**Background**

Moulding and die-casting plants load and unload their machines by hand, and have the castings ground and glued at separate benches. They want a floor-mounted six-axis industrial robot arm for all of this work. The plants run the arms and pay for repairs themselves.

**Goals**

- Carry 20 kg, with its centre up to 100 mm from the middle of the tool face.
- Reach 1,950 mm from the base's vertical axis to the tool face.
- Enter a machine opening 320 mm square to a depth of 800 mm.
- Turn at 100°/s or more on the first three axes and 200°/s on the last three.
- Swing ±140° at the base and tilt the wrist ±100°.
- Repeat a position within ±0.1 mm.
- Keep the axis positions while the supply is off.
- Let the plant's fitters change worn parts and cables on site.

**Constraints**

- Volume: 400 a year. Build cost: at most €12,000 without the control cabinet.
- Mass: 230 kg.
- Supply: 400 V three-phase, 5.87 kVA, from an existing separate cabinet. Its cables end in one size 16 B plug and two M23 plugs.
- Floor: four M20 anchors on a 500 mm square. Base within 700 × 700 mm, plugs not counted.
- Transport: fork-lift truck with forks 100 × 40 mm.
- Tools: six M6 screws and two 6 mm dowels on a 100 mm circle, round a 30 mm centring recess.
- Protection: IP40, and IP54 at the wrist.
- If control fails, mechanical stops must catch each of the first three axes from full speed with full load.
- The maker has its own machining, sheet-metal, welding and assembly shops. It buys castings, forgings, mouldings, extrusions, heat treatment and coatings from regional suppliers.

**Design reasoning**

**1. The opening sets the forearm**

Elbow and forearm bearing fill the first 379 mm ahead of the elbow axis. I count only what lies beyond as slim enough to enter a machine.

- With two equal links, a reach of 1,950 mm leaves (1,950 − 170)/2 = 890 mm from elbow to tool face. Only 511 mm of that is slim.
- I therefore make the links unequal: 730 mm for the upper arm, and 1,109.5 + 164 = 1,273.5 mm from elbow to tool face. The slim part is 894 mm long.
- The forearm lies 100 mm above the elbow axis. Full reach is 170 + 730 + √(1,273.5² + 100²) = 2,177 mm.

**2. Serial links without a balancer**

A parallel linkage could move the elbow drive down to the shoulder. Motor and reducer weigh 23 kg, so it would save 23 × 9.81 × 0.73 = 165 N m there. It would also add a link and its bearings, and restrict the elbow. The shoulder can hold the arm without it, so motor and reducer sit in the elbow.

**3. What each axis needs and gives**

At full reach the payload alone asks 20 × 9.81 × 2.01 = 394 N m of J2. The links bring this to about 1,340 N m, and a load 100 mm off the tool face adds 20. Link masses and inertias are estimates; ramps take 0.5 s.

| Axis | Holding, N m | With ramp, N m | Rated / peak, N m | Speed |
|---|---|---|---|---|
| J1 | – | 1,000 | 983 / 1,966 | 110°/s |
| J2 | 1,360 | 2,390 | 1,568 / 3,528 | 140°/s |
| J3 | 600 | 900 | 775 / 1,550 | 134°/s |
| J4 | 59 | – | 73 / 175 | 273°/s |
| J5 | 59 | – | 74 / 178 | 240°/s |
| J6 | 20 | – | 46 / 110 | 375°/s |

Rated torque is motor torque × ratio × 0.78, less J4's seal drag, and is capped at J2 by the reducer. J1 and J3 share one 2.4 kW motor type, and J5 and J6 one 400 W type. That serves the price and the plant's spares shelf.

The arm's joint at J2 holds by friction. Six M12 screws at 72 mm radius and fifteen M8 at 96 mm, at assumed preloads of 50 and 22 kN, give 0.15 × (6 × 50 × 0.072 + 15 × 22 × 0.096) = 8 kN m. The peak is 3.5.

**4. Reducers chosen for tilt and for cables**

- **J1:** a solid reducer driven directly would force the cables round the outside. I take a hollow cycloidal unit of 36.75:1 and drive it through a 22:98 gear pair from a motor beside it. The lined bore is 45 mm and the cable bundle 27 mm.
- **J2 and J3:** solid cycloidal units of 129:1, driven directly. Their own bearings carry the arm.
- **J4:** a hollow strain-wave unit, so that the wrist's cables run along its axis. A 350 mm belt drives it.
- **J5 and J6:** a strain-wave and a small cycloidal unit. A bevel pair leads J6 round the tilt axis, so J5's motion turns the tool face slightly and the controller takes that out.

**5. Wrist motors in the fork**

Motors at the elbow would need concentric shafts through the long forearm. Two 1.7 kg motors in the fork cost J3 only 1.7 × 9.81 × (0.886 + 0.954) = 31 N m. They lie across the fork, one behind the other, with a belt on each flank. Over its covers the fork is 272 mm wide.

**6. Castings: iron on the floor, aluminium above**

The links from base to tilt housing are hollow, which suits casting. At 400 a year, sand patterns cost far less than metal dies. The turret, upper arm, elbow, forearm, fork and tilt housing are A356, hardened before machining, with walls of 6 to 7 mm in the long links. The base is ductile iron. Aluminium would save roughly 30 kg there, but iron is cheaper and this part doesn't move. The mass limit overrules this, as the check shows. Its side tunnels take the forks.

**7. Stops**

Rubber buffers on steel blocks and cast lugs stop J1 to J3 about 2° beyond the controller's limits. The J2 and J3 blocks bear on a shoulder of the casting, so their screws don't carry the blow in shear.

**8. Cables**

- The J1 bundle hangs free over 392 mm and twists 155/0.392 = 395°/m, or 140/0.392 = 357°/m with the new J1 stops.
- A 40 mm conduit loops from turret to upper arm, runs inside it and arches into the elbow.
- The wrist's leads twist 180° over 636 mm along the J4 axis. Plugs in the elbow part them.
- A board behind the connector plate holds two cells, changed in turn, that keep the encoders' turn counts.

**Making**

- Castings: sand cast, milled and painted. Bores that share an axis are cut in one clamping where the tool reaches both.
- Gears: turned, hobbed (the bevels milled) and case-hardened. The teeth are not ground, which saves cost and asks for 0.2 mm of backlash a pair.
- Pulleys, collar, sleeves and tool flange: turned. Stop blocks: milled from flat bar.
- Plates, sheet covers and the special washers: laser cut, as they need no tools.
- Wrist covers: moulded in PA6-GF30, on foam squeezed from 3 to 2 mm.
- Bought: motors, reducers, belts of stock length, bearings, seals, connectors and conduit fittings.

**Assembly and service**

1. Fit the J1 stop, cable sleeve, reducer with its ring, and centre gear to the base.
2. Lower the turret over two guide studs, screw it down and add the J1 motor.
3. Fit the J2 reducer and motor from opposite sides, then the upper arm.
4. Build the elbow with its drives and screw it on through the arm's upper recess.
5. Add collar and forearm, then the fork with its finished wrist.
6. Thread and tie the cables while connector plate and tower cover hang loose, then close the covers.

The wrist belts lie under screwed covers, and each buffer comes off with two screws.

**Check against the brief**

The model below doesn't yet contain the changes called for under Mass, IP54 and Stops, and can't be released without them.

- **Payload:** met on drive torque by estimate. The J1 bearing sees about 2,800 of 2,940 N m of tilt and J4's 810 of 849, both within 5 % on estimated masses, so neither is shown to suffice until the tilt is worked out from final ones. The figures hold only if the controller ramps one main axis in at least 0.5 s, and two or three together in 0.8 s. Reducer ratings need the supplier's confirmation.
- **Reach:** met, 2,177 mm.
- **Opening:** met, 272 mm wide and 194 mm high over 894 mm, if the fork is centred in the opening; the forearm's axis then lies 38 mm off the middle.
- **Speeds:** met, 110°/s and 240°/s at the slowest axes.
- **Swing and tilt:** met, ±155° and ±115°; J1's new stops leave the ±140° asked.
- **Repeatability:** to be tested. Backlash at J1 alone gives 0.2/98/36.75 × 2,177 = 0.12 mm at full reach, or ±0.06; the play of reducers, belts and bevels must be added, and the J1 pair ground if the sum passes ±0.1.
- **Positions kept:** met by the two cells; their life must be worked out from capacity and the encoders' draw.
- **Site repairs:** to be tested. The J4 belt is the weak spot, as forearm and J4 reducer must come off. The cables from base to elbow are changed whole.
- **Cost:** not costed; quotes must be summed against the €12,000 before release. Shared motors, sand castings, unground teeth and laser-cut plates serve it.
- **Mass:** missed, about 264 kg, 15 % over. The base must be cast in A356 after all, which leaves about 264 − 30 = 234 kg but costs more and needs its strength worked out anew. The last 4 kg must be sought in the links and the steel parts, as taking off the 227 mm of reach beyond the brief saves only 2 to 3 kg.
- **Supply:** 400 V and the plugs are met; 5.87 kVA is missed in ramps. Lifting the stretched arm at full J2 speed takes about 1,340 × 2.44/0.78 = 4.2 kW, so the other axes can't all work hard at once. At the end of an upward ramp it is 2,390 × 2.44/0.78 = 7.5 kW, so the controller must flatten that ramp, unless the buyer confirms that the cabinet bears the peak.
- **Floor:** met, on the given anchors; 596 × 631 mm over the sockets.
- **Forks:** met, 114 × 75 mm clear.
- **Tool pattern:** met, six M6 threads and two 6 mm dowel holes on a 100 mm circle, round a 30 mm recess.
- **IP40 and IP54:** IP40 is to be tested. IP54 is missed: J4's hollow shaft joins the wrist's motor room to the IP40 elbow, so a seal round the leads must be added.
- **Stops:** missed on J1, which takes about 200 of 478 J at full reach, and on J2 both ways. J1 needs crushable pads, changed after a hit, for the 478 J and the motor's push of 1,966 × 0.262 = 515 J; cutting its swing to the ±140° asked frees 15° a side for their stroke. J3 is missed too when the forearm drops: over half the buffer's 40 mm the arm's weight adds 600 × 0.02/0.15 = 80 J to its 176 J, and the same buffer takes about 200 on J1. It needs crushable pads too. Leaning back, J2 takes 617 J at about 85 kN, but the lugs' worst corners see 190 to 200 MPa against a yield of 165, so they must be inspected after a hit. At 0.17 m from the axis the blow also tilts J1's bearing with 85 × 0.17 = 14 kN m, and that bears 5.88 at a stop. Pads that crush at 25 kN must replace the rubber here too: they stop the arm in 617/(25 × 170 − 1,340 × sin 65°) = 0.20 rad, or 35 mm, and the rubber now fills 55 mm. Leaning forward, the elbow would meet a level floor at about 120°, so the stop there is met at 102°. It needs the same pads, which bring the arm to rest in 617/(25 × 170 − 1,340) = 0.21 rad, or 12°, with the elbow still off the floor at 114°. The hand of a stretched arm touches the floor at about 102° already, and meets it together with the stop. The floor then takes the blow before the pads can, so this pose stays missed even with them; they have their full 12° only while the forearm is raised by about 18° or more from the stretched pose. To rest the arm at 100°, the stop must be met by 88°, with the controller's limit at 86°; the buyer must be asked whether that reaches low enough. The sums for J2 and J3 leave out a motor that still pushes, so it must be checked that both drives cut out before the stops are met.

Other weak spots: the conduit bends tightly and the J1 bundle twists close to its cable's limit, so both need a cycling test. Elbow and upper arm pass with 5 mm between two as-cast faces, so the foundry's tolerances on both must sum to less. Three large pilots must be gauged on the machine and cut to size.

design.py (build123d, millimetres) builds the pieces and their assembly, and ends with product, the parts list, where each made piece names the folder of its shop programs. Its other words: bodies: what moves as one, the first standing still; joins: how the copies of a body hold; joints: a tree, each at 0 in the pose drawn; couples: gears, screws, belts and cables; order: each copy with the way it comes from, and how far; show: about six seconds of the product at work; stands: false if it is held, hung or bolted down; mounted: what a wall, door or bench holds; yearly: how many are made in a year; spec: the ratings, loads, sizes and flows of such a product; drives: what moves each axis; tools: tool points with their payload; unit: two parts of one bought reducer or screw; harnesses: wires and cables with their ends, holds and runs, cut to length; tolerances: datums, sizes and fits that matter, by piece. Part 1 of 5:

FILE: design.py
"""Six-axis industrial arm, sized for 20 kg. The arm points to -y; the motor side of the shoulder is +x."""
import math
from collections import namedtuple
from functools import cache

from build123d import *


# ---------------------------------------------------------------- axes
SHOULDER_AHEAD, SHOULDER_HIGH, ARM_LENGTH, ELBOW_RISE = 170, 494.6, 730, 100
FOREARM_REACH, FLANGE_REACH = 1109.5, 164  # the long forearm; motors, reducers and bearings are sized for 20 kg at this reach
J2 = Vector(0, -SHOULDER_AHEAD, SHOULDER_HIGH)
J3 = J2 + (0, 0, ARM_LENGTH)
J4 = J3 + (0, 0, ELBOW_RISE)
WRIST = J4 - (0, FOREARM_REACH, 0)

# ---------------------------------------------------------------- shop standards
DRAFT, STOCK, PLAY, LEAD = 1.2, 3, 0.03, 0.5  # casting draft, machining stock, play of a spigot in its H7 pilot, lead-in chamfer
SNUG = 0.01  # interference of a bearing's ring on a ground journal or in a ground seat
SLIP, END_ROOM = 0.02, 0.5  # play of a floating bearing's outer ring in its H7 seat, and its room to that seat's floor
EASY = 0.12  # further play of a seat that centres no gear or bearing
SEAL_LEAD, SEAL_ANGLE, GROOVE_DEEP = 1.5, 30, 1.6  # lead-in of a bore that an O-ring enters, and the depth of that ring's groove
SEAL_FLARE = SEAL_LEAD * math.tan(math.radians(SEAL_ANGLE))
SPIGOT_RINGS = {46: 42, 90: 85, 104: 98, 126: 120, 188: 180, 190: 182, 210: 202, 236: 228}  # free bore of the O-ring by spigot: 2 to 3 % of stretch
LARGE_PIN, SMALL_PIN = 10, 6  # dowels
PIN_DEEP = {LARGE_PIN: 12, SMALL_PIN: 8}
PIN_OVER, PIN_FIT = 0.01, 0.02  # a dowel is m6; its hole is reamed so much under in the piece that holds it, and so much over in the one that it locates
DIAMONDS, DIAMOND_UNDER = {LARGE_PIN: (2, 7), SMALL_PIN: (1.2, 4.2)}, 0.02  # land and waist of a diamond pin's head: it clocks a piece, and forgives 0.1 of pitch
ZERO_WIDE, ZERO_DEEP = 6, 5  # a 6 mm gauge enters the slots on both sides of a joint at its zero
WASHERS = {4: (4.3, 9, 0.8), 6: (6.4, 12, 1.6), 8: (8.4, 16, 1.6), 10: (10.5, 20, 2), 12: (13, 24, 2.5)}  # ISO 7089: bore, outside and thickness
RING_DEEP, RING_ROOM, CENTRE_RING, SLEEVE_RING, TURRET_RING = 1.5, 5.2, 30, 62, 253  # recess for a 2 mm O-ring in a face, and the bores of such rings
PRINT = 30  # length of a core print
BRIDGE_HALF, BRIDGE_THICK, BRIDGE_BAR, BRIDGE_EYE = 17, 10, 8, (16, 10)  # cast bridges; the harness's ties pass through their closed eyes
Metric = namedtuple("Metric", "pitch core clear head key")
METRIC = {3: Metric(0.5, 2.5, 3.4, 5.5, 2.5), 4: Metric(0.7, 3.3, 4.5, 7, 3), 5: Metric(0.8, 4.2, 5.5, 8.5, 4), 6: Metric(1, 5, 6.6, 10, 5),
          8: Metric(1.25, 6.8, 9, 13, 6), 10: Metric(1.5, 8.5, 11, 16, 8), 12: Metric(1.75, 10.2, 13.5, 18, 10)}
PIPE = 9.73  # the 1/8 inch pipe thread
METRIC[PIPE] = Metric(0.907, 8.8, 10, PIPE, 5)
Key = namedtuple("Key", "wide high sunk")
KEYS = {12: Key(4, 4, 2.5), 14: Key(5, 5, 3), 19: Key(6, 6, 3.5), 22: Key(6, 6, 3.5), 28: Key(8, 7, 4)}  # DIN 6885, by shaft
MIDDLE = [(0, 0)]


def polar(r, angle, about=(0, 0)):
    return about[0] + r * math.cos(math.radians(angle)), about[1] + r * math.sin(math.radians(angle))


def circle_of(r, count, first=0, about=(0, 0)):
    return [polar(r, first + 360 * k / count, about) for k in range(count)]


def corners(u, v, about=(0, 0), turn=0):
    return [polar(b * v, turn + 90, polar(a * u, turn, about)) for a, b in ((1, 1), (-1, 1), (-1, -1), (1, -1))]


def groups(r, angles, first, count=3):
    return [polar(r, first + 360 * k / count + a) for k in range(count) for a in angles]


def belt_centres(length, teeth_a, teeth_b):
    free, step = length - BELT_PITCH * (teeth_a + teeth_b) / 2, BELT_PITCH * (teeth_b - teeth_a) / math.pi
    return (free + math.sqrt(free ** 2 - 2 * step ** 2)) / 4


# ---------------------------------------------------------------- servo motors: standard flanges of 60, 80, 130 and 150
Servo = namedtuple("Servo", "frame pilot spigot bolt_r screw flange shaft shoulder reach stator brake length end_screw key")
SERVO_150 = Servo(150, 130, 5, 82.5, 10, 16, 28, 8, 58, 122, 168, 222, 8, 40)
SERVO_130 = Servo(130, 110, 5, 72.5, 8, 14, 22, 8, 58, 125, 175, 222, 6, 40)
SERVO_80 = Servo(80, 70, 3, 45, 5, 7, 19, 8, 35, 84, 122, 149, 5, 22)
SERVO_60 = Servo(60, 50, 3, 35, 5, 7, 14, 8, 30, 72, 108, 135, 5, 16)
BELT_SERVOS = (SERVO_80, SERVO_60)
SOCKET_HIGH, SOCKET_APART, SOCKET_BACK = 15, 17, 134  # sockets of the large motors
SMALL_SOCKET_BACK, SMALL_SOCKET_HIGH = 13, 4  # sockets of the small motors: the encoder's lies so far behind the brake
CAP_TAB = (-34, -55)  # on the J2 motor's rear cap

# ---------------------------------------------------------------- base and J1; heights from the floor
BASE_HALF, FOOT_R, FOOT_HIGH, PLATE_UNDER, PLATE_TOP = 298, 66, 17, 29, 36
ANCHORS, ANCHOR_D = corners(250, 250), 22  # four M20 anchors on a 500 square
BASE_DOWELS = corners(266, 200)
DRUM_R, DRUM_WALL, BASE_TOP, DECK_UNDER = 164, 7, 166, 129
TUNNEL_HALF, TUNNEL_TOP, TUNNEL_MOUTH = 94, 143, (280, 49, 124)  # fork-lift tunnels: the mouth's outer side, sill and head
FOOT_POCKETS = corners(212, 212)  # a hole in each holds the casting while its feet are faced
BOX_HALF, BOX_BACK, DUCT, STOP_PAD_UNDER = 90, 300, (72, 36, 156), 150  # connector box
RIB_WIDE, RIB_TOE, RIB_TOP, FOOT_BLEND = 20, 262, 124, 6
PANEL_SCREWS = [(x, z) for x in (-80.5, 80.5) for z in (48, 96, 144)]
BASE_TIE, J1_BUNDLE_R = (0, 174, 69), 13.5  # middle and radius of the bundle where it is tied
FLOOR_R, FLOOR_SEAT, FLOOR_SCREWS = 172, 26, circle_of(163, 6)  # cover under the wiring room
DRAIN_R, DRAIN_ANGLE, DRAIN_Z = 82, 45, 147  # grease inlet and drain under the J1 reducer
DRAIN_PLACE = Rot(0, 0, DRAIN_ANGLE) * Pos(DRUM_R - 4, 0, DRAIN_Z) * Rot(0, 90, 0)
EARTH_LUG, EARTH_LUG_FACE = (62, 48), 230
J1_SEAT, J1_CARRIER_D, J1_BODY_D, J1_FLANGE_D, J1_FLANGE, J1_TOP = 160, 190, 210, 250, (182, 202), 226  # hollow reducer
J1_CARRIER_SCREWS, J1_CASE_SCREWS = groups(78.5, (-18, 0, 18), DRAIN_ANGLE + 60), circle_of(116.5, 14)
J1_CARRIER_PINS, J1_CASE_PINS, TURRET_PINS = circle_of(78.5, 3, DRAIN_ANGLE)[1:], [polar(116.5, 90)], [polar(136, -60)]
RING_R, RING_UNDER, RING_TOP = 148, 168, 233
SLEEVE_D, SLEEVE_BORE, SLEEVE_SEAT, SLEEVE_TOP, SLEEVE_FLANGE_D, SLEEVE_SCREWS = 60, 54, 152, 296, 90, circle_of(38, 4, 45)
LINER_BORE, LINER_COLLAR, LINER_IN, LINER_OUT, LINER_GRIP = 45, 58, 130, 18, 20  # plastic liner and bell mouth of the sleeve: it keeps the harness off steel and iron
LINER_LIP = (SLEEVE_RING - 0.5, RING_DEEP - 0.2)  # diameter and thickness: it lies inside the O-ring, trapped between sleeve and base
# The teeth of the spur and bevel gears are not ground after hardening
J1_MODULE, PINION_TEETH, GEAR_TEETH, GEAR_UNDER, GEAR_WIDE, BACKLASH = 2, 22, 98, 250, 16, 0.1
GEAR_SCREWS = circle_of(52, 6)
J1_MOTOR, J1_MOTOR_SEAT = (0, J1_MODULE * (PINION_TEETH + GEAR_TEETH) / 2), 358
J1_STOP_Y, J1_STOP, J1_STOP_PITCH, J1_MARK = 188, (148, 34, 52), 126, 223
J1_STOP_SPAN, J1_STOP_POST, J1_STOP_SHELF, J1_STOP_FOOT = 134, 104, 23, 14  # lengths over the buffers and of the post under them; heights of that and of the feet
J1_STOP_PIN_PITCH, J1_STOP_PIN_HOLE = 60, 10.2  # its two dowels only take shear, so their holes in the block are drilled
DOG_R, DOG_FOOT, DOG_PIN, DOG_PITCH = 203, (76, 44, 6), (24, 29), 52
DOG_SHANK, DOG_ROOT = (34, 44), (30, 10)
J1_VENT, J1_VENT_SEAT = polar(110, -20), 281  # grease outlet
Buffer = namedtuple("Buffer", "name long wide thick screws")
BUFFER_FLOOR, OVERRUN = 4, 2  # a buffer is met so many degrees beyond the controller's limit
LONG_BUFFER = Buffer("Shoulder buffer", 56, 26, 15, circle_of(15, 2))
SHORT_BUFFER = Buffer("Stop buffer", 30, 26, 40, circle_of(7, 2))
ARM_BUFFER = Buffer("Arm buffer", 56, 28, 40, circle_of(15, 2))

# ---------------------------------------------------------------- turret and J2; heights from the floor
TURRET_R, TURRET_UNDER, TURRET_TOP, GEAR_ROOM = 160, 230, 281, (122, 269)
NOSE_HALF, NOSE_AHEAD, NOSE_CORNER, NOSE_BLEND, TAIL_HALF, TAIL_BACK, PEDESTAL_R = 44, 238, 10, 30, 72, 202, 60
TURRET_SCREWS, TURRET_SCREW_SEAT = [polar(136, a) for a in (-40, -22, -4, 14, 32, 50, 130, 146, 172, 188, 214, 230)], 272
SHOULDER_R, SHOULDER_IN, SHOULDER_OUT, WEB_FOOT = 153, -17, 78, (-150, 270)
TOWER_Y, TOWER_R, TOWER_Z, TOWER_END, OUTLET_Z = 3, 50, 356, -105, 346
TOWER_SCREWS = corners(38, 28, (TOWER_Y, 336))
TURRET_TIE = (0, 0, 328)  # on the axis of J1
J2_MOTOR_SEAT, TURRET_RIBS, J2_RANGE, J2_MARK = 80, [(-103, -89, -66, 321), (-146, -120, -68, 306)], [-100, 65], 70  # leaning forward, the elbow meets the floor at about 120
FRONT_STOP, FRONT_STOP_TURN, FRONT_STOP_LONG, FRONT_STOP_SEAT, FRONT_PAD_END = (-326.2, 571.4), 50, 67, -10, 16  # middle of the block, its angle, its length along J2, its seat, and the back of its pad
REAR_LUG_FRONT, REAR_LUG_RADII, REAR_LUG_Z, REAR_LUG_HIGH, REAR_LUG_END = -179, (153, 195), 322, 36, -82
BUTTRESS_TOE, BUTTRESS_HEEL, LUG_BLEND = -204, -104, 5  # a buttress carries the rear lug down into the flange
STOP_BLOCK, STOP_SCREWS = (54, 32), [(5, 0), (-15, 0)]  # the buffer is on the +x end
HEEL_HIGH, HEEL_LONG = 8, 18  # the casting's shoulder behind a stop block
J2_VENT, J2_VENT_SEAT = polar(116, 90, (J2.Y, J2.Z)), 77  # grease outlet
Cycloid = namedtuple("Cycloid", "face carrier_d front back body_d flange seat flange_d bolts screw large small small_screw dowels pin", defaults=(LARGE_PIN,))
J2_GEAR = Cycloid(-75, 216, -58, 25, 236, -15, 5, 280, circle_of(129, 16, 11.25), 10, groups(72, (0, 20), -90), groups(96, (-25, -12.5, 0, 12.5, 25), -90), 8, groups(72, (-20,), -90))
J3_GEAR = Cycloid(-84, 172, -68, -7, 188, -43, -27, 226, circle_of(104, 16, 11.25), 8, groups(58, (-22, 3), 90), groups(77, (-28, -14, 0, 14, 28), 90), 6, groups(58, (23,), 90))

# ---------------------------------------------------------------- upper arm; heights from J2
HUB_R, HEAD_R, FLANK_R, ARM_EDGE_R, ARM_WALL = 150, 117, 2300, 26, 7
HUB_RIM, HEAD_RIM, ARM_INNER, ARM_PARTING = -40, -55, -92, -104
ARM_FACE = [(-146, -170), (-176, 0), (-195, 140), (-208, 380), (-196, 610), (-170, 730), (-122, 870)]  # the bowed outer face
HUB_MOUTH, HEAD_MOUTH, HUB_FLOOR, HEAD_FLOOR, HUB_PAD, HEAD_PAD = 131, 102, -92, -99, -100, -109
HUB_BOSS, HEAD_BOSS = -108, -106
ARM_DRAINS = circle_of(122, 2) + circle_of(95, 2, 0, (0, ARM_LENGTH))  # they also hold the casting on its fixture
BOW_TIES, BOW_TIE_PITCH = [(200, -217), (560, -217)], 58
CLAMPS, CLAMP_PITCH = [(150, -195), (606, -195)], 62  # height and screw seat
CLAMP_WALL, CLAMP_HIGH = 10, 25  # from screw seat to clamp, and on to the conduit's middle
ELBOW_STOP, ELBOW_STOP_TURN, ELBOW_STOP_SEAT, ELBOW_STOP_LONG, ELBOW_STOP_WALL = (-13, -147), 158, -89, 33, 20
HEAD_LUG, HEAD_LUG_R, HEAD_LUG_END = (-28, 10), 154, -46  # angles, reach and end of the lug that stops J3 lifting
HUB_LUG, HUB_LUG_R, HUB_LUG_END, HUB_LUG_BACK = (-2, 31), 184, -23, -124  # angles, reach and ends of the lug that stops J2 both ways

# ---------------------------------------------------------------- elbow and J4; from J3
BELLY_R, ELBOW_TOP, ELBOW_BACK, ELBOW_FRONT, ELBOW_WALL, ELBOW_CROWN, ELBOW_FALL = 121, 252, 22, -280, 7, 48, 10
ELBOW_NEAR, ELBOW_FAR = (-38, -87), (196, 112)  # each side: at J3 and at the front, where the near one passes the upper arm with room for two cast faces
J3_MOTOR_SEAT, HOOD_SEAT, HOOD_MOUTH, HOOD_SCREWS = 30, 199, 100, circle_of(108, 6)
HOOD_R, HOOD_WIDE, HOOD_HIGH, HOOD_FLANGE = 116, 152, 62, 9
HATCH_SEAT, HATCH_MIDDLE, HATCH = 26, (79, 181), (168, 96)  # rear opening
HATCH_SCREWS = corners(92, 32, HATCH_MIDDLE)
INLET, INLET_SEAT, ACCESSORY_HOLES = (-54, 198), -42, [(-100, 124), (-125, 124)]
ELBOW_LUG, ELBOW_LUG_RADII = (130, 161), (BELLY_R + 5, BELLY_R + 38)  # angles and radii of the lug that stops J3 both ways
LUG_PAD, LUG_PAD_RADII, LUG_PAD_TOP = (120, 171), (BELLY_R - 6, BELLY_R + 48), -16  # a pad inside the wall ties that lug to the reducer's housing
J3_VENT = (77, 0)  # grease outlet under the hood
ELBOW_TIE, ARM_BUNDLE_R, J4_TIE, WRIST_BUNDLE_R = (30, INLET[0], 141), 11, (0, -192, ELBOW_RISE), 8  # middles and radii of the bundles where they are tied
J4_BAR = (-174, 84)  # it carries that bridge and the wrist's plugs
TOP_PADS, TOP_PAD_HIGH = corners(0, 28, (0, -123))[1:3], 260
GREASE_BOSS, GREASE_SEAT, ZERO_MARK, ZERO_SEAT = (-276, 108), -101, (-303, ELBOW_RISE), -96
J4_SEAT, J4_BOSS_R, COLLAR_R, COLLAR_FRONT, COLLAR_SPIGOT = 308, 97, 95, 379, 146
BROW_R, BROW_Z, BROW_HIGH = 30, 186, 9  # round pad above the J4 boss
Wave = namedtuple("Wave", "flange_d body_d ring_d cup_d body flange ring screw case_screws ring_screws pins")
J4_WAVE = Wave(170, 126, 140, 104, 20, 24, 38, 6, circle_of(79, 12, 10), circle_of(61, 16, 11.25), circle_of(61, 1))  # size 40 strain-wave unit
J5_WAVE = Wave(146, 104, 118, 84, 20, 20, 32, 5, circle_of(66, 12, 15), circle_of(50, 12, 15), circle_of(50, 1))  # size 32 strain-wave unit
WAVE_CAP = (24, 4)  # sealing cap in the floor of the J5 unit
J4_SLEEVE_SCREWS = circle_of(24, 3, 90)

# ---------------------------------------------------------------- belts: HTD 5M, 10 wide
BELT_PITCH, BELT_WIDE, BELT_BACK, PITCH_LINE = 5, 10, 1.7, 0.57
GROOVE = (2.2, 1.63, 8, 0.48)  # HTD 5M pulley groove: depth, bottom radius, flare of the flanks, tip radius
MOTOR_TEETH, J4_TEETH, WRIST_TEETH, TOOTHED, PULLEY_HUB = 30, 40, 45, 11.5, 2.5
J4_CENTRES, J5_CENTRES, J6_CENTRES = belt_centres(350, MOTOR_TEETH, J4_TEETH), belt_centres(635, MOTOR_TEETH, WRIST_TEETH), belt_centres(500, MOTOR_TEETH, WRIST_TEETH)
J4_MOTOR_ANGLE, J4_MOTOR_FACE = 55, 226
J4_MOTOR = polar(J4_CENTRES, J4_MOTOR_ANGLE, (0, ELBOW_RISE))
MOTOR_PLATE, PLATE_CORNER, PLATE_SLOTS, PLATE_TRAVEL = (102, 64, 5), 20, (43, 12), 4.5
J4_PLATE, J4_PLATE_THICK, J4_PLATE_SLOTS, J4_PLATE_TRAVEL = (112, 82), 6, (48, 22), 8
J4_PLATE_TAB, DRAW_SEAT = (20, 50), 241  # a draw screw in the elbow's roof lifts the J4 motor's plate by its tab
DRAW_SCREW = (J4_MOTOR[0], -J4_MOTOR_FACE - J4_PLATE_THICK / 2)
WINDOW, WINDOW_R, WINDOW_RIM_R, WINDOW_SEAT = (-230, 112), 30, 42, 151  # the J4 belt is guided and its tension measured through this
WINDOW_SCREWS = circle_of(36, 3, 0, WINDOW)
BRACKET_SEAT, BRACKET_RADII, BRACKET_RIBS = -J4_MOTOR_FACE - 2 * J4_PLATE_THICK, (68, 88), ((13, 29), (81, 123))  # two ribs for the J4 motor's bracket, back-faced through the reducer's bore
BRACKET_SCREWS, BRACKET_SINK = [polar(78, J4_MOTOR_ANGLE + a, (0, ELBOW_RISE)) for a in (-33, 33, 60)], 10.5  # their heads lie under the reducer's flange
PULLEY_END, J4_PULLEY_END = SERVO_60.reach + 0.5, SERVO_80.reach + 0.5

# ---------------------------------------------------------------- forearm; from its root
FOREARM_LONG, ROOT_R, ROOT_LONG, TAPER, FOREARM_WALL = 386, 97, 46, ((73, 94), (52, 346)), 6
ROOT_ANGLES = [quarter + a for quarter in (0, 90, 180, 270) for a in (30, 60)]
ROOT_SCREWS, ROOT_SEAT = [polar(82, a) for a in ROOT_ANGLES], 30
NECK_SPIGOT, NECK_PILOT, NECK_BORE = 96, 4, 82
NECK_R, NECK_FLANGE, NECK_SCREWS = 68, 10, [polar(60, a) for a in ROOT_ANGLES]
ROOT_POCKET, NECK_POCKET, POCKET_CORNER = (74.5, 22, 72), (55, 18, 30), 4.1  # screw pockets: floor from the axis, width and length
FOREARM_PAD = (204, 72)
ROOT_PINS, NECK_PINS = [polar(82, 90)], [polar(56, 90)]

# ---------------------------------------------------------------- fork, tilt housing and flange; from the wrist centre
FORK_LONG = FOREARM_REACH - COLLAR_FRONT - FOREARM_LONG
CHEEK_R, LOBE_R, LOBE_Y, CHEEK_RIM = 82, 68, 226, 12
NEAR_CHEEK, FAR_CHEEK, NEAR_FLOOR, FAR_FLOOR = (-64, -87), (110, 153), -73, 119  # inner and outer faces
FORK_HALF, FORK_FRONT, FORK_BACK, CHEEK_BLEND = 56, 88, 284, 8
J5_COVER_HIGH, J6_COVER_HIGH, COVER_WALL, COVER_SEAT = 19, 9, 2.5, 4
GASKET_FREE, GASKET, COVER_SPACER_D = 3, 2, 6  # steel spacers let the screws squeeze the foam by a third
COVER_NOTCHES = (90, 180, 270, -90, 0, 90)
COVER_SCREWS = [polar(CHEEK_R - CHEEK_RIM / 2, a) for a in COVER_NOTCHES[:3]] + [polar(LOBE_R - CHEEK_RIM / 2, a, (LOBE_Y, 0)) for a in COVER_NOTCHES[3:]]
NOSE_R, NOSE_LONG, TILT_FACE, NIPPLES, NIPPLE_SEAT = 61, 100, 76, [(0, -76), (0, -90)], 58
CARTRIDGE_D, CARTRIDGE_NOSE, CARTRIDGE_SEAT, CARTRIDGE_END, CARTRIDGE_SCREWS = 46, 27, 63, 75, circle_of(28.5, 4, 45)
CARTRIDGE_GROOVE = (43, 3, CARTRIDGE_D - 3.2)  # middle, width and floor of the O-ring's groove
J5_SEAT, J5_FACE, J5_RELIEF_R = 125, TILT_FACE + J5_WAVE.ring, 43  # seats of the third cartridge and of the reducer on the far cheek
BEVEL_PLUG_SEAT, SHAFT_SEAL, SLEEVE_SEAL = 62, (16, 24, 7), (SLEEVE_D, 75, 8)  # grease inlet of the bevel room; lip seals
J5_MOTOR_SEAT = J5_SEAT - CARTRIDGE_SEAT + CARTRIDGE_END + PULLEY_HUB + TOOTHED - PULLEY_END
J6_MOTOR_SEAT = PULLEY_END - CARTRIDGE_END - PULLEY_HUB - TOOTHED
FORK_TIE = (0, 314, 0)  # on the axis of J4
BEVEL_MODULE, BEVEL_TEETH, BEVEL_FACE, BEVEL_TIP, BEVEL_ROOT = 2.5, 16, 8, 1.9, 2.3  # stub teeth
SHAFT_D, STUB_D, SHAFT_END = 12, 14, CARTRIDGE_END + PULLEY_HUB + TOOTHED - 0.5
SHAFT_BEARING, THIN_BEARING = (12, 28, 8), (70, 90, 10)  # 6001 and 6814
J6_BODY_D, J6_FLANGE_D, J6_CARRIER_D, J6_FLANGE, J6_FACE, J6_MARK = 90, 114, 78, 12, 143, 45
J6_CASE_SCREWS, FLANGE_SCREWS = circle_of(51, 8, 22.5), groups(28, (-35, 0, 35), 0, 2)
FLANGE_PINS = [polar(28, 90)]
TOOL_HOLES, TOOL_DOWELS, TOOL_RECESS = circle_of(50, 6, 90), circle_of(50, 2, 60), (30, 6)
TOOL_PLUG_SEAT = (16, 10.5)  # the grease plug lies under the floor of the recess

# ---------------------------------------------------------------- conduit
CONDUIT_D, CONDUIT_BORE, ADAPTER_D, ADAPTER_SCREW_R, FITTING_THREAD, FITTING_PITCH, FITTING_LONG = 40, 30, 80, 32, 48, 1.5, 34
LOWER_ADAPTER, UPPER_ADAPTER = 54, 12
BEND_START, BEND_R, BEND_ANGLE, BEND_SWIVEL, BEND_GRIP = 36, 50, 45, 10, 16  # the first curl of the lower loop is a swept fitting, so that the loop hangs


# ================================================================ modelling helpers
def way(side):
    """The unit vector of a side such as "-Y"."""
    return Vector(*(float(side[-1] == axis) for axis in "XYZ")) * (-1 if side[0] == "-" else 1)


def point(axis, spot, level):
    """A spot is (y, z) across X, (x, z) across Y and (x, y) across Z; the level lies along the axis."""
    u, v = spot
    return Vector({"X": (level, u, v), "Y": (u, level, v), "Z": (u, v, level)}[axis[-1]])


def plane(axis, level=0):
    named = {"X": Plane.YZ, "Y": Plane.XZ, "Z": Plane.XY}[axis[-1]]
    return Plane(point(axis, (0, 0), level), named.x_dir, named.z_dir)


def disc(r, about=(0, 0)):
    return Face(Wire.make_circle(r)).moved(Pos(*about))


def outline(*points):
    """A face through corners (u, v), or (u, v, radius) where they are rounded."""
    edges, starts, ends = [], [], []
    for k, p in enumerate(points):
        here, before, after = Vector(p[:2]), Vector(points[k - 1][:2]), Vector(points[(k + 1) % len(points)][:2])
        a, b, r = (before - here).normalized(), (after - here).normalized(), p[2] if len(p) > 2 else 0
        half = math.radians(a.get_angle(b)) / 2
        starts.append(here + a * (r / math.tan(half)))
        ends.append(here + b * (r / math.tan(half)))
        edges.append([Edge.make_three_point_arc(starts[k], here + (a + b).normalized() * (r / math.sin(half) - r), ends[k])] if r else [])
    for k, end in enumerate(ends):
        if (end - starts[(k + 1) % len(ends)]).length > 1e-6:
            edges[k].append(Edge.make_line(end, starts[(k + 1) % len(ends)]))
    face = Face(Wire([edge for pair in edges for edge in pair]))
    return face if face.normal_at().Z > 0 else -face


def oblong(u0, u1, v0, v1, r=0):
    return outline((u0, v0, r), (u1, v0, r), (u1, v1, r), (u0, v1, r))


def tablet(wide, high, r=0, about=(0, 0), turn=0):
    return oblong(-wide / 2, wide / 2, -high / 2, high / 2, r).moved(Pos(*about) * Rot(0, 0, turn))


def oval(r0, r1, apart):
    """Two circles and their tangents; the second lies along +u."""
    a, far = math.degrees(math.acos((r0 - r1) / apart)), (apart, 0)
    return Face(Wire([Edge.make_three_point_arc(polar(r0, a), (-r0, 0), polar(r0, -a)), Edge.make_line(polar(r0, -a), polar(r1, -a, far)),
                      Edge.make_three_point_arc(polar(r1, -a, far), (apart + r1, 0), polar(r1, a, far)), Edge.make_line(polar(r1, a, far), polar(r0, a))]))


def sector(r0, r1, a0, a1, r, back=0):
    """Its flanks lie parallel to the rays at both angles, so far back from them."""
    mid, (t0, t1) = (a0 + a1) / 2, (math.degrees(math.asin(back / radius)) for radius in (r0, r1))
    face = Face(Wire([Edge.make_three_point_arc(polar(r1, a0 + t1), polar(r1, mid), polar(r1, a1 - t1)), Edge.make_line(polar(r1, a1 - t1), polar(r0, a1 - t0)),
                      Edge.make_three_point_arc(polar(r0, a1 - t0), polar(r0, mid), polar(r0, a0 + t0)), Edge.make_line(polar(r0, a0 + t0), polar(r1, a0 + t1))]))
    return face.fillet_2d(r, face.vertices())


def edges_at(shape, axis, level):
    return [e for e in shape.edges() if all(abs((e @ t).dot(way(axis[-1])) - level) < 1e-3 for t in (0, 0.3, 1))]


def prism(face, axis, a, b, r_a=0, r_b=0, draft=0, behind=0):
    """The face extruded from level a to level b, narrowing by the draft, with the end edges rounded; it may start behind a."""
    start = a - math.copysign(behind, b - a)
    body = Solid.extrude(plane(axis, start) * face, way(axis[-1]) * (b - start))
    if draft:
        walls = [f for f in body.faces() if abs(f.normal_at().dot(way(axis))) < 0.5]
        body = body.draft(walls, Plane(point(axis, (0, 0), a), z_dir=way(axis[-1]) * (b - a)), draft)
    for level, r in ((a, r_a), (b, r_b)):
        if r:
            body = body.fillet(r, edges_at(body, axis, level))
    return body


def drafted(face, axis, low, parting, high, r_low=0, r_high=0):
    """A body that leaves the sand both ways from the parting."""
    return prism(face, axis, parting, low, 0, r_low, DRAFT).fuse(prism(face, axis, parting, high, 0, r_high, DRAFT))


def rods(axis, spots, d, a, b):
    return [Solid.make_cylinder(d / 2, abs(b - a), Plane(point(axis, spot, min(a, b)), z_dir=way(axis[-1]))) for spot in spots]


def turned(profile, axis="Z", spot=(0, 0)):
    """A body of revolution through corners (radius, level), or (radius, level, rounding)."""
    body = Solid.revolve(Plane.XZ * outline(*profile), 360, Axis.Z)
    return body.moved(Plane(point(axis, spot, 0), x_dir={"X": (0, 0, -1), "Y": (0, 0, -1), "Z": (1, 0, 0)}[axis], z_dir=way(axis)).location)


def broken(profile):
    """A lathe profile whose corners (radius, level, size) are chamfered."""
    out = []
    for k, p in enumerate(profile):
        for q in (profile[k - 1], profile[(k + 1) % len(profile)]) if len(p) > 2 else (None,):
            share = p[2] / math.dist(p[:2], q[:2]) if q else 0
            out.append((p[0] + (q[0] - p[0]) * share, p[1] + (q[1] - p[1]) * share) if q else p)
    return out


def blended(body, other, r):
    """Two bodies joined, with a fillet where they meet."""
    whole = body.fuse(other)
    return whole.fillet(r, [e for e in new_edges(body, other, combined=whole)])


def tie_bridge(at, along, side, bundle_r, high, back=BRIDGE_HALF):
    """A fin with a closed eye under a bundle that runs along it; the side is the one on which the bundle lies."""
    fin = oblong(-back, BRIDGE_HALF, -high, 0, 6).cut(tablet(*BRIDGE_EYE, 4, (0, -BRIDGE_BAR - BRIDGE_EYE[1] / 2))).face()
    return Plane(Vector(at) - way(side) * bundle_r, way(along), way(side)) * prism(fin, "Y", -BRIDGE_THICK / 2, BRIDGE_THICK / 2, 3, 3)


# Machined features. The side is the one that the tool comes from.
Seat = namedtuple("Seat", "name side level region band stock", defaults=(0, STOCK))  # a face; band: only so far in from the region's edge is there metal
Bore = namedtuple("Bore", "name side spots d top floor cored fit", defaults=(0, False))  # cored: the diameter that is open before; fit: it locates a piece, and has a lead-in; no depth: only that
SEALED = "sealed"  # a fit that an O-ring enters
Drilled = namedtuple("Drilled", "name side spots d top depth kind through place", defaults=("drill", True, None))  # kind: drill, tap, ream or sink (flat bottom); place: of a slanted hole


def tapped(name, side, spots, size, top, depth, through=False):
    return Drilled(name, side, spots, size, top, depth, "tap", through)


def ring_seat(name, side, spot, bore, level, cored=0):
    """The recess in a face that squeezes an O-ring of that bore by a quarter."""
    return Bore(f"{name} O-ring seat", side, [spot], bore + RING_ROOM, level, level - sum(way(side)) * RING_DEEP, cored)


def motor_pilot(joint, m, side, spot, level, cored, behind=None):
    """Behind: the level from which the pilot is cut through, in the set-up of the reducer's pilot."""
    seat = ring_seat(f"{joint} motor", side, spot, m.pilot, level, cored)
    if behind is None:
        return [seat, Bore(f"{joint} motor pilot", side, [spot], m.pilot, seat.floor, level - m.spigot - 2, cored, True)]
    return [seat, Bore(f"{joint} motor pilot", "-" + side[-1], [spot], m.pilot, behind, level, cored), Bore(f"{joint} motor pilot", side, [spot], m.pilot, seat.floor, seat.floor, cored, True)]


def pin_holes(name, side, spots, d, top, through=0, tight=False):
    return Drilled(f"{name} dowels", side, spots, d - PIN_FIT if tight else d + PIN_FIT, top, through or PIN_DEEP[d] + 0.5, "ream", bool(through))


def buffer_holes(pad, place):
    return Drilled("buffer", "+Z", pad.screws, 4, 0, 9.5, "tap", False, place)


def zero_slot(joint, side, top, long, r, angle, about=(0, 0)):
    """A slot in a rim of that radius, along the joint's axis."""
    return Seat(f"{joint} zero slot", side, top - sum(way(side)) * long, tablet(14, ZERO_WIDE, 2.6, polar(r - ZERO_DEEP + 7, angle, about), angle), 0, long)


def pilot(hole):
    """Diameter and full depth of the drill that goes ahead of a tap or reamer."""
    if hole.kind == "tap":
        return METRIC[hole.d].core, hole.depth + (0.5 if hole.through else 3 * METRIC[hole.d].pitch)
    if hole.kind == "ream":
        return round(hole.d - 0.2, 1), hole.depth + (0.5 if hole.through else 2)
    return hole.d, hole.depth + 0.5 * (hole.through and hole.kind == "drill")


def removed(cut):
    """The bodies that a machined feature takes away."""
    out = way(cut.side)
    sign = sum(out)
    if isinstance(cut, Seat):
        return [prism(cut.region, cut.side, cut.level, cut.level + sign * (cut.stock + 1))]
    r = cut.d / 2
    if isinstance(cut, Bore):
        lead, flare = (SEAL_LEAD, SEAL_FLARE) if cut.fit == SEALED else (LEAD, LEAD)
        deep, mouth = abs(cut.top - cut.floor), [(r, -lead), (r + flare * (1 + 0.2 / lead), 0.2)] if cut.fit else [(r, 0.2)]
        profile = [*([(0, -deep), (r, -deep)] if deep else [(0, -lead)]), *mouth, (0, 0.2)]
    else:
        core, deep = pilot(cut)
        end = [(0, -deep), (r, -deep)]
        if not cut.through and cut.kind != "sink":
            end = [(0, -deep - (0.3 if cut.kind == "drill" else 0.182) * core), (core / 2, -deep), *([(core / 2, -cut.depth), (r, -cut.depth)] if core < cut.d else [])]
        profile = [*end, (r, 0.2), (0, 0.2)]
    body = turned(profile)
    return [body.moved((getattr(cut, "place", None) or Pos()) * Plane(point(cut.side, spot, cut.top), z_dir=out).location) for spot in cut.spots]


def machine(cuts):
    """Takes the features out of the part that is being built: faces, then bores, then holes."""
    for kind in (Seat, Bore, Drilled):
        if bodies := [body for cut in cuts if isinstance(cut, kind) for body in removed(cut)]:
            add(bodies, mode=Mode.SUBTRACT)


# ================================================================ castings: outer body, cores, machined features
def cross(half, reach, r_in, r_out):
    arm = [(reach, -half, r_out), (reach, half, r_out), (half, half, r_in)]
    return outline(*[(*polar(v, a + 90, polar(u, a)), r) for a in (0, 90, 180, 270) for u, v, r in arm])


def tunnel_block():
    return prism(tablet(2 * BASE_HALF - 6, 2 * TUNNEL_HALF, 12), "Z", PLATE_UNDER + 1, TUNNEL_TOP, 0, 8, DRAFT)


def base_drum():
    """The drum with both fork-lift tunnels."""
    drum = turned([(0, PLATE_UNDER + 1), (DRUM_R, PLATE_UNDER + 1), (DRUM_R - 3, BASE_TOP, 8), (0, BASE_TOP)])
    return blended(drum, tunnel_block(), 6)


@cache
def base_body():
    between_feet = BASE_HALF - 2 * FOOT_R
    with BuildPart() as body:
        add(drafted(tablet(2 * BASE_HALF, 2 * BASE_HALF, FOOT_R), "Z", -STOCK, PLATE_UNDER, PLATE_TOP, 0, 2))
        add(prism(cross(between_feet, BASE_HALF + 20, FOOT_R, 0), "Z", -STOCK - 1, FOOT_HIGH, draft=DRAFT), mode=Mode.SUBTRACT)
        add(prism(cross(between_feet - 3, BASE_HALF - 9, FOOT_R + 3, 8), "Z", FOOT_HIGH - 1, PLATE_UNDER, 0, 4, 2), mode=Mode.SUBTRACT)  # pocket
        for x, y in FOOT_POCKETS:
            add(prism(disc(28, (x, y)), "Z", -STOCK - 1, PLATE_UNDER - 2, 0, 6, 4), mode=Mode.SUBTRACT)  # pocket in each foot
        add(prism(disc(FLOOR_R), "Z", PLATE_UNDER + 1, FLOOR_SEAT - STOCK, draft=3))  # rim for the bottom cover
        add(base_drum())
        add(blended(tunnel_block(), prism(tablet(2 * BASE_HALF + 20, 2 * TUNNEL_HALF + 20), "Z", PLATE_UNDER, PLATE_TOP - 0.1), FOOT_BLEND)
            & prism(tablet(2 * BASE_HALF, 2 * TUNNEL_HALF + 16), "Z", PLATE_UNDER, PLATE_TOP + FOOT_BLEND + 2, draft=DRAFT))  # the tunnels blend into the plate
        add(turned([(0, PLATE_UNDER + 2), (DRUM_R + 14, PLATE_UNDER + 2), (DRUM_R + 14, PLATE_TOP - 1), (DRUM_R - 0.3, PLATE_TOP + 1, 9), (DRUM_R - 2, PLATE_TOP + 14), (0, PLATE_TOP + 14)]))
        add(prism(oblong(-BOX_HALF, BOX_HALF, 100, BOX_BACK + 20), "Z", PLATE_UNDER, BASE_TOP - 2, 0, 6, DRAFT).split(plane("Y", BOX_BACK)))
        add(prism(tablet(J1_STOP[0] + 6, J1_STOP[1] + 6, 5, (0, J1_STOP_Y)), "Z", BASE_TOP - 4, BASE_TOP + STOCK, draft=3))
        rib = outline((100, PLATE_UNDER + 2), (RIB_TOE + 20, PLATE_UNDER + 2), (DRUM_R + 20, PLATE_TOP + 18, 60), (DRUM_R + 2, RIB_TOP, 6), (100, RIB_TOP))
        rib = prism(rib, "Y", -RIB_WIDE, RIB_WIDE) & prism(oblong(0, BASE_HALF, -RIB_WIDE / 2, RIB_WIDE / 2), "Z", PLATE_UNDER, BASE_TOP, draft=DRAFT)
        with PolarLocations(0, 4, 45):
            add(rib)
        add(prism(tablet(20, 34, 6, polar(DRUM_R - 4, J1_MARK), J1_MARK), "Z", PLATE_UNDER + 1, BASE_TOP - 1, 0, 2, DRAFT))  # zero mark
    return body.part


@cache
def base_core():
    inner = DRUM_R - DRUM_WALL
    with BuildPart() as core:
        add(turned([(0, -PRINT), (inner - 3, -PRINT), (inner, PLATE_UNDER), (inner - 3, BASE_TOP - 10, 8), (110, BASE_TOP - 10, 6), (90, DECK_UNDER, 6),
                    (68, DECK_UNDER, 6), (58, DECK_UNDER + 8, 6), (SLEEVE_BORE / 2 + 0.5, DECK_UNDER + 8, 5), (SLEEVE_BORE / 2, BASE_TOP + PRINT), (0, BASE_TOP + PRINT)]))
        add(prism(oblong(-DUCT[0], DUCT[0], *DUCT[1:], 6), "Y", J1_STOP_Y + J1_STOP[1], BOX_BACK + 1, 4))
        add(prism(oblong(9 - BOX_HALF, BOX_HALF - 9, DUCT[1], STOP_PAD_UNDER, 6), "Y", 120, BOX_BACK - 20))
        add(prism(tablet(18, 28, 8, (EARTH_LUG[0], EARTH_LUG[1] - 5)), "Y", EARTH_LUG_FACE - 20, EARTH_LUG_FACE), mode=Mode.SUBTRACT)
        add(tie_bridge(BASE_TIE, "+Y", "+Z", J1_BUNDLE_R, 26), mode=Mode.SUBTRACT)
        add(DRAIN_PLACE * prism(oblong(-16, 10, -10, 10, 6), "Z", 0, DRAIN_R - DRUM_R), mode=Mode.SUBTRACT)  # rib for the grease way
    return core.part


@cache
def tunnel_core():
    side, sill, head = TUNNEL_MOUTH
    with BuildPart() as core:
        add(prism(oblong(100, side, sill, head, 4), "Y", -TUNNEL_HALF - 2, TUNNEL_HALF + 2))
        add(prism(oblong(100, side + 7, PLATE_TOP - 0.5, TUNNEL_TOP - 7, 6), "Y", 9 - TUNNEL_HALF, TUNNEL_HALF - 9, 3, 3))
        add(prism(disc(DRUM_R + 1.5), "Z", PLATE_UNDER, BASE_TOP, draft=DRAFT), mode=Mode.SUBTRACT)
    return core.part


def base_cuts():
    return [
        *[Seat("foot", "-Z", 0, tablet(2 * FOOT_R + 12, 2 * FOOT_R + 12, 17, spot)) for spot in corners(BASE_HALF - FOOT_R, BASE_HALF - FOOT_R)],
        Seat("cover seat", "-Z", FLOOR_SEAT, disc(FLOOR_R + 3), 30),
        Seat("stop pad", "+Z", BASE_TOP, tablet(J1_STOP[0] + 14, J1_STOP[1] + 14, 10, (0, J1_STOP_Y))),
        zero_slot("J1", "+Z", BASE_TOP, 12, DRUM_R + 3, J1_MARK),
        Bore("reducer seat", "+Z", MIDDLE, J1_CARRIER_D + EASY, BASE_TOP, J1_SEAT, SLEEVE_BORE, SEALED),  # a round and a diamond pin locate the carrier
        Bore("sleeve seat", "+Z", MIDDLE, SLEEVE_FLANGE_D + EASY, J1_SEAT, SLEEVE_SEAT, SLEEVE_BORE, True),
        ring_seat("sleeve", "+Z", (0, 0), SLEEVE_RING, SLEEVE_SEAT, SLEEVE_BORE),
        Bore("way for the liner", "+Z", MIDDLE, LINER_COLLAR + 1, SLEEVE_SEAT - RING_DEEP, DECK_UNDER + 7, SLEEVE_BORE),
        Bore("anchor spot faces", "+Z", ANCHORS, 42, PLATE_TOP, PLATE_TOP - 2, ANCHOR_D),
        Drilled("anchor holes", "+Z", ANCHORS, ANCHOR_D, PLATE_TOP, PLATE_TOP + STOCK),
        Drilled("dowel pilot holes", "+Z", BASE_DOWELS, 7.8, PLATE_TOP, PLATE_TOP + STOCK),
        Drilled("clamping holes", "+Z", FOOT_POCKETS, 7.8, PLATE_TOP, PLATE_TOP + 3 - PLATE_UNDER),
        tapped("reducer", "+Z", J1_CARRIER_SCREWS, 12, J1_SEAT, 21),
        pin_holes("reducer", "+Z", J1_CARRIER_PINS, LARGE_PIN, J1_SEAT, tight=True),
        pin_holes("stop block", "+Z", circle_of(J1_STOP_PIN_PITCH / 2, 2, 0, (0, J1_STOP_Y)), LARGE_PIN, BASE_TOP, BASE_TOP - STOP_PAD_UNDER, tight=True),
        Drilled("grease way", "+Z", [polar(DRAIN_R, DRAIN_ANGLE)], 10, BASE_TOP, BASE_TOP - DRAIN_Z + 5, "drill", False),
        Drilled("drain plug", "+Z", MIDDLE, PIPE, 2, 13, "tap", False, DRAIN_PLACE),
        Drilled("grease way", "+Z", MIDDLE, 8, 0, DRUM_R - 4 - DRAIN_R, "drill", False, DRAIN_PLACE),
        tapped("bottom cover", "-Z", FLOOR_SCREWS, 4, FLOOR_SEAT, 10.5),
        tapped("sleeve", "+Z", SLEEVE_SCREWS, 4, SLEEVE_SEAT, 10),
        tapped("stop block", "+Z", circle_of(J1_STOP_PITCH / 2, 2, 0, (0, J1_STOP_Y)), 10, BASE_TOP, BASE_TOP - STOP_PAD_UNDER, True),
        tapped("earth lug", "+Y", [EARTH_LUG], 4, EARTH_LUG_FACE, 9),
        tapped("connector plate", "+Y", PANEL_SCREWS, 5, BOX_BACK, 12)]


def make_base():
    with BuildPart() as base:
        add(base_body())
        add([base_core(), tunnel_core(), tunnel_core().rotate(Axis.Z, 180)], mode=Mode.SUBTRACT)
        machine(base_cuts())
    return base.part


def arch(r, foot):
    return outline((TOWER_Y - r, foot, 8), (TOWER_Y + r, foot, 8), (TOWER_Y + r, TOWER_Z + r, r - 1), (TOWER_Y - r, TOWER_Z + r, r - 1))


def rear_lug():
    """The lug that stops J2 leaning back, on its buttress. Its back is square to the arm's buffer where that meets it."""
    met, low, sunk = HUB_LUG[0] - J2_RANGE[1] - OVERRUN, REAR_LUG_Z - REAR_LUG_HIGH / 2, TURRET_TOP - 10
    top, foot = (polar(ARM_BUFFER.thick / 2, met - 90, polar(r, met, (J2.Y, J2.Z))) for r in REAR_LUG_RADII)
    side = outline((*top, 3), (*foot, 20), (BUTTRESS_HEEL, sunk, 3), (BUTTRESS_TOE, sunk, 3), (REAR_LUG_FRONT, low, 10), (REAR_LUG_FRONT, low + REAR_LUG_HIGH, 4))
    root = prism(Face(side.outer_wire().offset_2d(LUG_BLEND + 0.5)), "X", 0, SHOULDER_IN + 0.1, draft=DRAFT)
    gusset = outline((-2, sunk - 8), (1 - NOSE_HALF, sunk - 8), (1 - NOSE_HALF, TURRET_TOP - 2), (REAR_LUG_END - 1, low), (REAR_LUG_END - 1, J2.Z), (-2, J2.Z))
    return root.fuse(blended(prism(side, "X", -1, REAR_LUG_END, draft=DRAFT), root, LUG_BLEND) & prism(gusset, "Y", -NOSE_AHEAD, 0))


def turret_nose(under):
    """It carries the dog; its corners are rounded, and its flanks blend into the flange."""
    root, fall = 2 - math.sqrt(TURRET_R ** 2 - NOSE_HALF ** 2), math.tan(math.radians(DRAFT))
    plan = outline((-10, -NOSE_AHEAD - 10 * fall), (NOSE_HALF, NOSE_HALF * fall - NOSE_AHEAD, NOSE_CORNER), (NOSE_HALF, root, NOSE_BLEND), (2 * NOSE_HALF, root + 21), (-10, root + 41))
    half = prism(plan, "Z", under, TURRET_TOP + 3).split(Plane((0, 0, TURRET_TOP + 1), z_dir=(fall, 0, 1)), Keep.BOTTOM)
    half = half.fillet(3, half.faces().sort_by(Axis.Z)[-1].edges()).split(Plane.YZ)
    return [half, half.mirror(Plane.YZ)]


LUG_BUFFER_PLACE = Pos(0, REAR_LUG_FRONT, REAR_LUG_Z) * Rot(90, -DRAFT, 0) * Pos(REAR_LUG_END + 2 + LONG_BUFFER.long / 2, 0)

@cache
def turret_body():
    axis, under = (J2.Y, J2.Z), TURRET_UNDER - STOCK
    lean = math.degrees(math.atan2(WEB_FOOT[1] - J2.Z, WEB_FOOT[0] - J2.Y) - math.acos(SHOULDER_R / math.dist(WEB_FOOT, axis)))
    with BuildSketch() as web:
        with BuildLine():
            Polyline(polar(SHOULDER_R, lean, axis), WEB_FOOT, (J2.Y + SHOULDER_R, WEB_FOOT[1]), polar(SHOULDER_R, 0, axis))
            ThreePointArc(polar(SHOULDER_R, 0, axis), polar(SHOULDER_R, 90, axis), polar(SHOULDER_R, lean, axis))
        make_face()
    with BuildPart() as body:
        add(turned([(0, under), (TURRET_R, under), (TURRET_R, TURRET_TOP, 4), (0, TURRET_TOP + 6)]))
        add(turret_nose(under))
        add(drafted(oblong(100, TAIL_BACK, under - 12, TURRET_TOP - 2, 10), "X", -TAIL_HALF, 0, TAIL_HALF, 6, 6))
        split(bisect_by=Plane.XY.offset(under))
        add(turned([(0, TURRET_TOP - 10), (PEDESTAL_R + 9, TURRET_TOP - 10), (PEDESTAL_R, TURRET_TOP + 6, 10), (PEDESTAL_R, J1_MOTOR_SEAT - 10), (0, J1_MOTOR_SEAT - 10)], "Z", J1_MOTOR))
        add(drafted(oblong(J1_MOTOR[1] - 76, J1_MOTOR[1] + 67, J1_MOTOR_SEAT - 19, J1_MOTOR_SEAT + 5, 6), "X", -67, 0, 67, 3, 3))
        add(drafted(web.face(), "X", SHOULDER_IN, 0, SHOULDER_OUT, 4, 14))
        add(prism(outline((-188, 326, 9), (-152, 298, 9), (-62, 298, 9), (-62, 356, 9), (-120, 332, 30)), "X", SHOULDER_OUT + 1, 2, 0, 4, 2), mode=Mode.SUBTRACT)  # pocket
        add(prism(tablet(156, 156, 12, axis), "X", SHOULDER_OUT - 2, J2_MOTOR_SEAT + STOCK, draft=3))
        sweep_room = prism(disc(HUB_LUG_R + 2, axis), "X", SHOULDER_IN, TOWER_END - 10, draft=-DRAFT)  # the arm's stop lug passes here
        add(drafted(arch(TOWER_R, TURRET_TOP - 14), "X", TOWER_END - STOCK, 0, J2_MOTOR_SEAT + STOCK).cut(sweep_room))
        front, top, heel = -STOP_BLOCK[1] / 2 - 1, STOP_BLOCK[0] / 2 + 2, -STOP_BLOCK[0] / 2 - HEEL_LONG
        stop_pad = outline((front, top, 4), (front, heel, 6), (front + 84, heel - 12, 4), (front + 58, top, 4)).moved(Pos(*FRONT_STOP) * Rot(0, 0, FRONT_STOP_TURN - 90))
        add(drafted(stop_pad, "X", FRONT_STOP_SEAT - HEEL_HIGH, 0, FRONT_PAD_END, 0, 3))
        add(rear_lug())
        for front, back, reach, high in TURRET_RIBS:
            add(prism(oblong(front, back, TURRET_TOP - 8, high, 6), "X", 0, reach, 0, 4, DRAFT))
        add(prism(oblong(-122, -100, TURRET_UNDER + 2, TURRET_TOP - 1, 5), "X", -80, -124, 0, 3, DRAFT))  # zero mark
    return body.part


@cache
def turret_core():  # gear room, motor well and cable tower
    under, (room_r, room_top) = TURRET_UNDER - STOCK, GEAR_ROOM
    with BuildPart() as core:
        add(turned([(0, under - 1), (room_r, under - 1), (room_r - 2, room_top + 3, 10), (62, room_top + 6, 5), (54, room_top - STOCK), (32, room_top - STOCK), (32, 300), (0, 300)]))
        add(turned([(0, TURRET_UNDER + 8), (50, TURRET_UNDER + 8, 10), (51, J1_MOTOR_SEAT + 10), (0, J1_MOTOR_SEAT + 10)], "Z", J1_MOTOR))
        add(prism(arch(TOWER_R - 9, SLEEVE_TOP - 4), "X", TOWER_END + 14, J2_MOTOR_SEAT - 14, 6, 6).cut(*rods("X", [(J2.Y, J2.Z)], 2 * HUB_LUG_R + 22, TOWER_END, SHOULDER_IN + 8)))
        add(prism(arch(TOWER_R - 20, SLEEVE_TOP + 8), "X", 0, J2_MOTOR_SEAT + STOCK + 1))
        add(rods("X", [(TOWER_Y, OUTLET_Z)], 46, TOWER_END - STOCK - 1, 0))
        add(tie_bridge(TURRET_TIE, "+Z", "-Y", J1_BUNDLE_R, 40), mode=Mode.SUBTRACT)
    return core.part


@cache
def shoulder_core():
    g, out = J2_GEAR, J2_MOTOR_SEAT + STOCK
    rim, body, mouth = g.flange_d / 2 - STOCK, g.body_d / 2 - STOCK, SERVO_150.pilot / 2 - STOCK
    room = turned([(0, SHOULDER_IN - PRINT), (rim - 2, SHOULDER_IN - PRINT), (rim, g.seat - STOCK), (body, g.seat - STOCK), (body, 36, 4), (rim + 2, 40, 8), (rim + 2, 67, 10),
                   (104, 67, 8), (96, 60, 8), (mouth, 60, 3), (mouth - 2, out + PRINT), (0, out + PRINT)], "X", (J2.Y, J2.Z))
    return room.cut(*(prism(disc(11, spot), "X", 62, 53, 0, 3) for spot in circle_of(SERVO_150.bolt_r, 4, 45, (J2.Y, J2.Z))))  # bosses keep the motor's screws out of the grease


def turret_cuts():
    g, axis, (room_r, room_top) = J2_GEAR, (J2.Y, J2.Z), GEAR_ROOM
    return [
        Seat("underside", "-Z", TURRET_UNDER, oblong(-TURRET_R - 4, TURRET_R + 4, -NOSE_AHEAD - 4, TAIL_BACK + 4, 90), 130),
        Bore("ring seat", "-Z", MIDDLE, 2 * RING_R, TURRET_UNDER, RING_TOP, 2 * room_r - 4, True),
        pin_holes("ring", "-Z", TURRET_PINS, LARGE_PIN, RING_TOP),
        zero_slot("J1", "-Z", TURRET_UNDER, 14, DRUM_R + 3, J1_MARK),
        Bore("dog socket", "-Z", [(0, -DOG_R)], DOG_SHANK[0], TURRET_UNDER, TURRET_UNDER + DOG_SHANK[1] + 0.3, 0, True),
        Seat("bearing boss", "-Z", room_top, disc(60), 30),
        Bore("gear bearing seat", "-Z", MIDDLE, THIN_BEARING[1] + SLIP, room_top, room_top + THIN_BEARING[2] + END_ROOM, 64, True),
        Bore("inner ring relief", "-Z", MIDDLE, 82, room_top + 10, room_top + 11, 64),
        Bore("lip seal seat", "-Z", MIDDLE, SLEEVE_SEAL[1], room_top + 11, room_top + 19, 64, True),
        Seat("J1 motor face", "+Z", J1_MOTOR_SEAT, tablet(172, 144, 17, (0, J1_MOTOR[1] + 6)), 50, 5),
        *motor_pilot("J1", SERVO_130, "+Z", J1_MOTOR, J1_MOTOR_SEAT, 100),
        Bore("J1 grease plug seat", "+Z", [J1_VENT], 18, TURRET_TOP + 3, J1_VENT_SEAT),
        tapped("J1 grease plug", "+Z", [J1_VENT], 8, J1_VENT_SEAT, 11, True),
        Bore("screw seats", "+Z", TURRET_SCREWS, 22, TURRET_TOP + 2, TURRET_SCREW_SEAT),
        Drilled("ring screws", "-Z", TURRET_SCREWS, METRIC[10].clear, RING_TOP, TURRET_TOP + 2 - RING_TOP),
        tapped("dog", "-Z", circle_of(DOG_PITCH / 2, 2, 90, (0, -DOG_R)), 8, TURRET_UNDER, 20),
        tapped("J1 motor", "+Z", circle_of(SERVO_130.bolt_r, 4, 45, J1_MOTOR), 8, J1_MOTOR_SEAT, 19, True),
        Seat("front stop seat", "-X", FRONT_STOP_SEAT, tablet(STOP_BLOCK[0] + 8, STOP_BLOCK[1] + 10, 5.1, polar(4, FRONT_STOP_TURN, FRONT_STOP), FRONT_STOP_TURN), 0, HEEL_HIGH),
        zero_slot("J2", "-X", SHOULDER_IN, 12, SHOULDER_R, J2_MARK, axis),
        Seat("conduit face", "-X", TOWER_END, oblong(TOWER_Y - TOWER_R - 12, TOWER_Y + TOWER_R + 12, OUTLET_Z - 44, TOWER_Z + TOWER_R + 4, 10)),
        Bore("reducer flange seat", "-X", [axis], g.flange_d + 2, SHOULDER_IN - 1, g.seat, g.body_d - 2 * STOCK),
        Bore("reducer pilot", "-X", [axis], g.body_d, g.seat, g.back + 2, g.body_d - 2 * STOCK, SEALED),
        tapped("reducer", "-X", [(J2.Y + y, J2.Z + z) for y, z in g.bolts], g.screw, g.seat, 22),
        tapped("front stop", "-X", [polar(u, FRONT_STOP_TURN, FRONT_STOP) for u, _ in STOP_SCREWS], 10, FRONT_STOP_SEAT, FRONT_PAD_END - FRONT_STOP_SEAT, True),
        buffer_holes(LONG_BUFFER, LUG_BUFFER_PLACE),
        tapped("conduit adapter", "-X", circle_of(ADAPTER_SCREW_R, 4, 0, (TOWER_Y, OUTLET_Z)), 5, TOWER_END, 13),
        Seat("J2 motor face", "+X", J2_MOTOR_SEAT, tablet(166, 166, 17, axis), 50),
        Seat("tower cover face", "+X", J2_MOTOR_SEAT, oblong(TOWER_Y - TOWER_R - 12, TOWER_Y + TOWER_R + 4, SLEEVE_TOP + 3, TOWER_Z + TOWER_R + 4, 8)),
        *motor_pilot("J2", SERVO_150, "+X", axis, J2_MOTOR_SEAT, SERVO_150.pilot - 8, 60),
        Bore("J2 grease plug seat", "+X", [J2_VENT], 18, SHOULDER_OUT, J2_VENT_SEAT),
        tapped("J2 grease plug", "+X", [J2_VENT], 8, J2_VENT_SEAT, 10, True),
        tapped("J2 motor", "+X", circle_of(SERVO_150.bolt_r, 4, 45, axis), 10, J2_MOTOR_SEAT, 16.5),
        tapped("tower cover", "+X", TOWER_SCREWS, 4, J2_MOTOR_SEAT, 9)]


def make_turret():
    with BuildPart() as turret:
        add(turret_body())
        add([turret_core(), shoulder_core()], mode=Mode.SUBTRACT)
        machine(turret_cuts())
    return turret.part


def arm_plan(inset=0):
    """Both hubs, joined by two hollow arcs."""
    low, high, head = FLANK_R + HUB_R, FLANK_R + HEAD_R, (0, ARM_LENGTH)
    waist = (low ** 2 - high ** 2 + ARM_LENGTH ** 2) / (2 * ARM_LENGTH)
    a, b = math.degrees(math.asin(waist / low)), math.degrees(math.asin((waist - ARM_LENGTH) / high))
    r0, r1, half = HUB_R - inset, HEAD_R - inset, math.sqrt(low ** 2 - waist ** 2) - FLANK_R - inset
    with BuildSketch() as plan:
        with BuildLine():
            ThreePointArc(polar(r0, 180 - a), (0, -r0), polar(r0, a))
            ThreePointArc(polar(r0, a), (half, waist), polar(r1, b, head))
            ThreePointArc(polar(r1, b, head), polar(r1, 90, head), polar(r1, 180 - b, head))
            ThreePointArc(polar(r1, 180 - b, head), (-half, waist), polar(r0, 180 - a))
        make_face()
    return plan.face()


def arm_beam(inset, start):
    """The plan from its level out to the bowed face, with the edge rounded."""
    bow = [(x + inset, z) for x, z in ARM_FACE]
    with BuildSketch() as beyond:
        with BuildLine():
            Spline(*bow)
            Polyline(bow[-1], (-300, bow[-1][1]), (-300, bow[0][1]), bow[0])
        make_face()
    beam = prism(arm_plan(inset), "X", start, -230, draft=DRAFT).cut(prism(beyond.face(), "Y", -200, 200))
    return beam.fillet(ARM_EDGE_R - inset, beam.faces().sort_by(Axis.X)[0].edges())


def bow_tie(z):
    half = [(38, -24, 9), (38, 24, 9), (0, 7, 12)]
    return outline(*[(s * y, z + s * v, r) for s in (1, -1) for y, v, r in half])
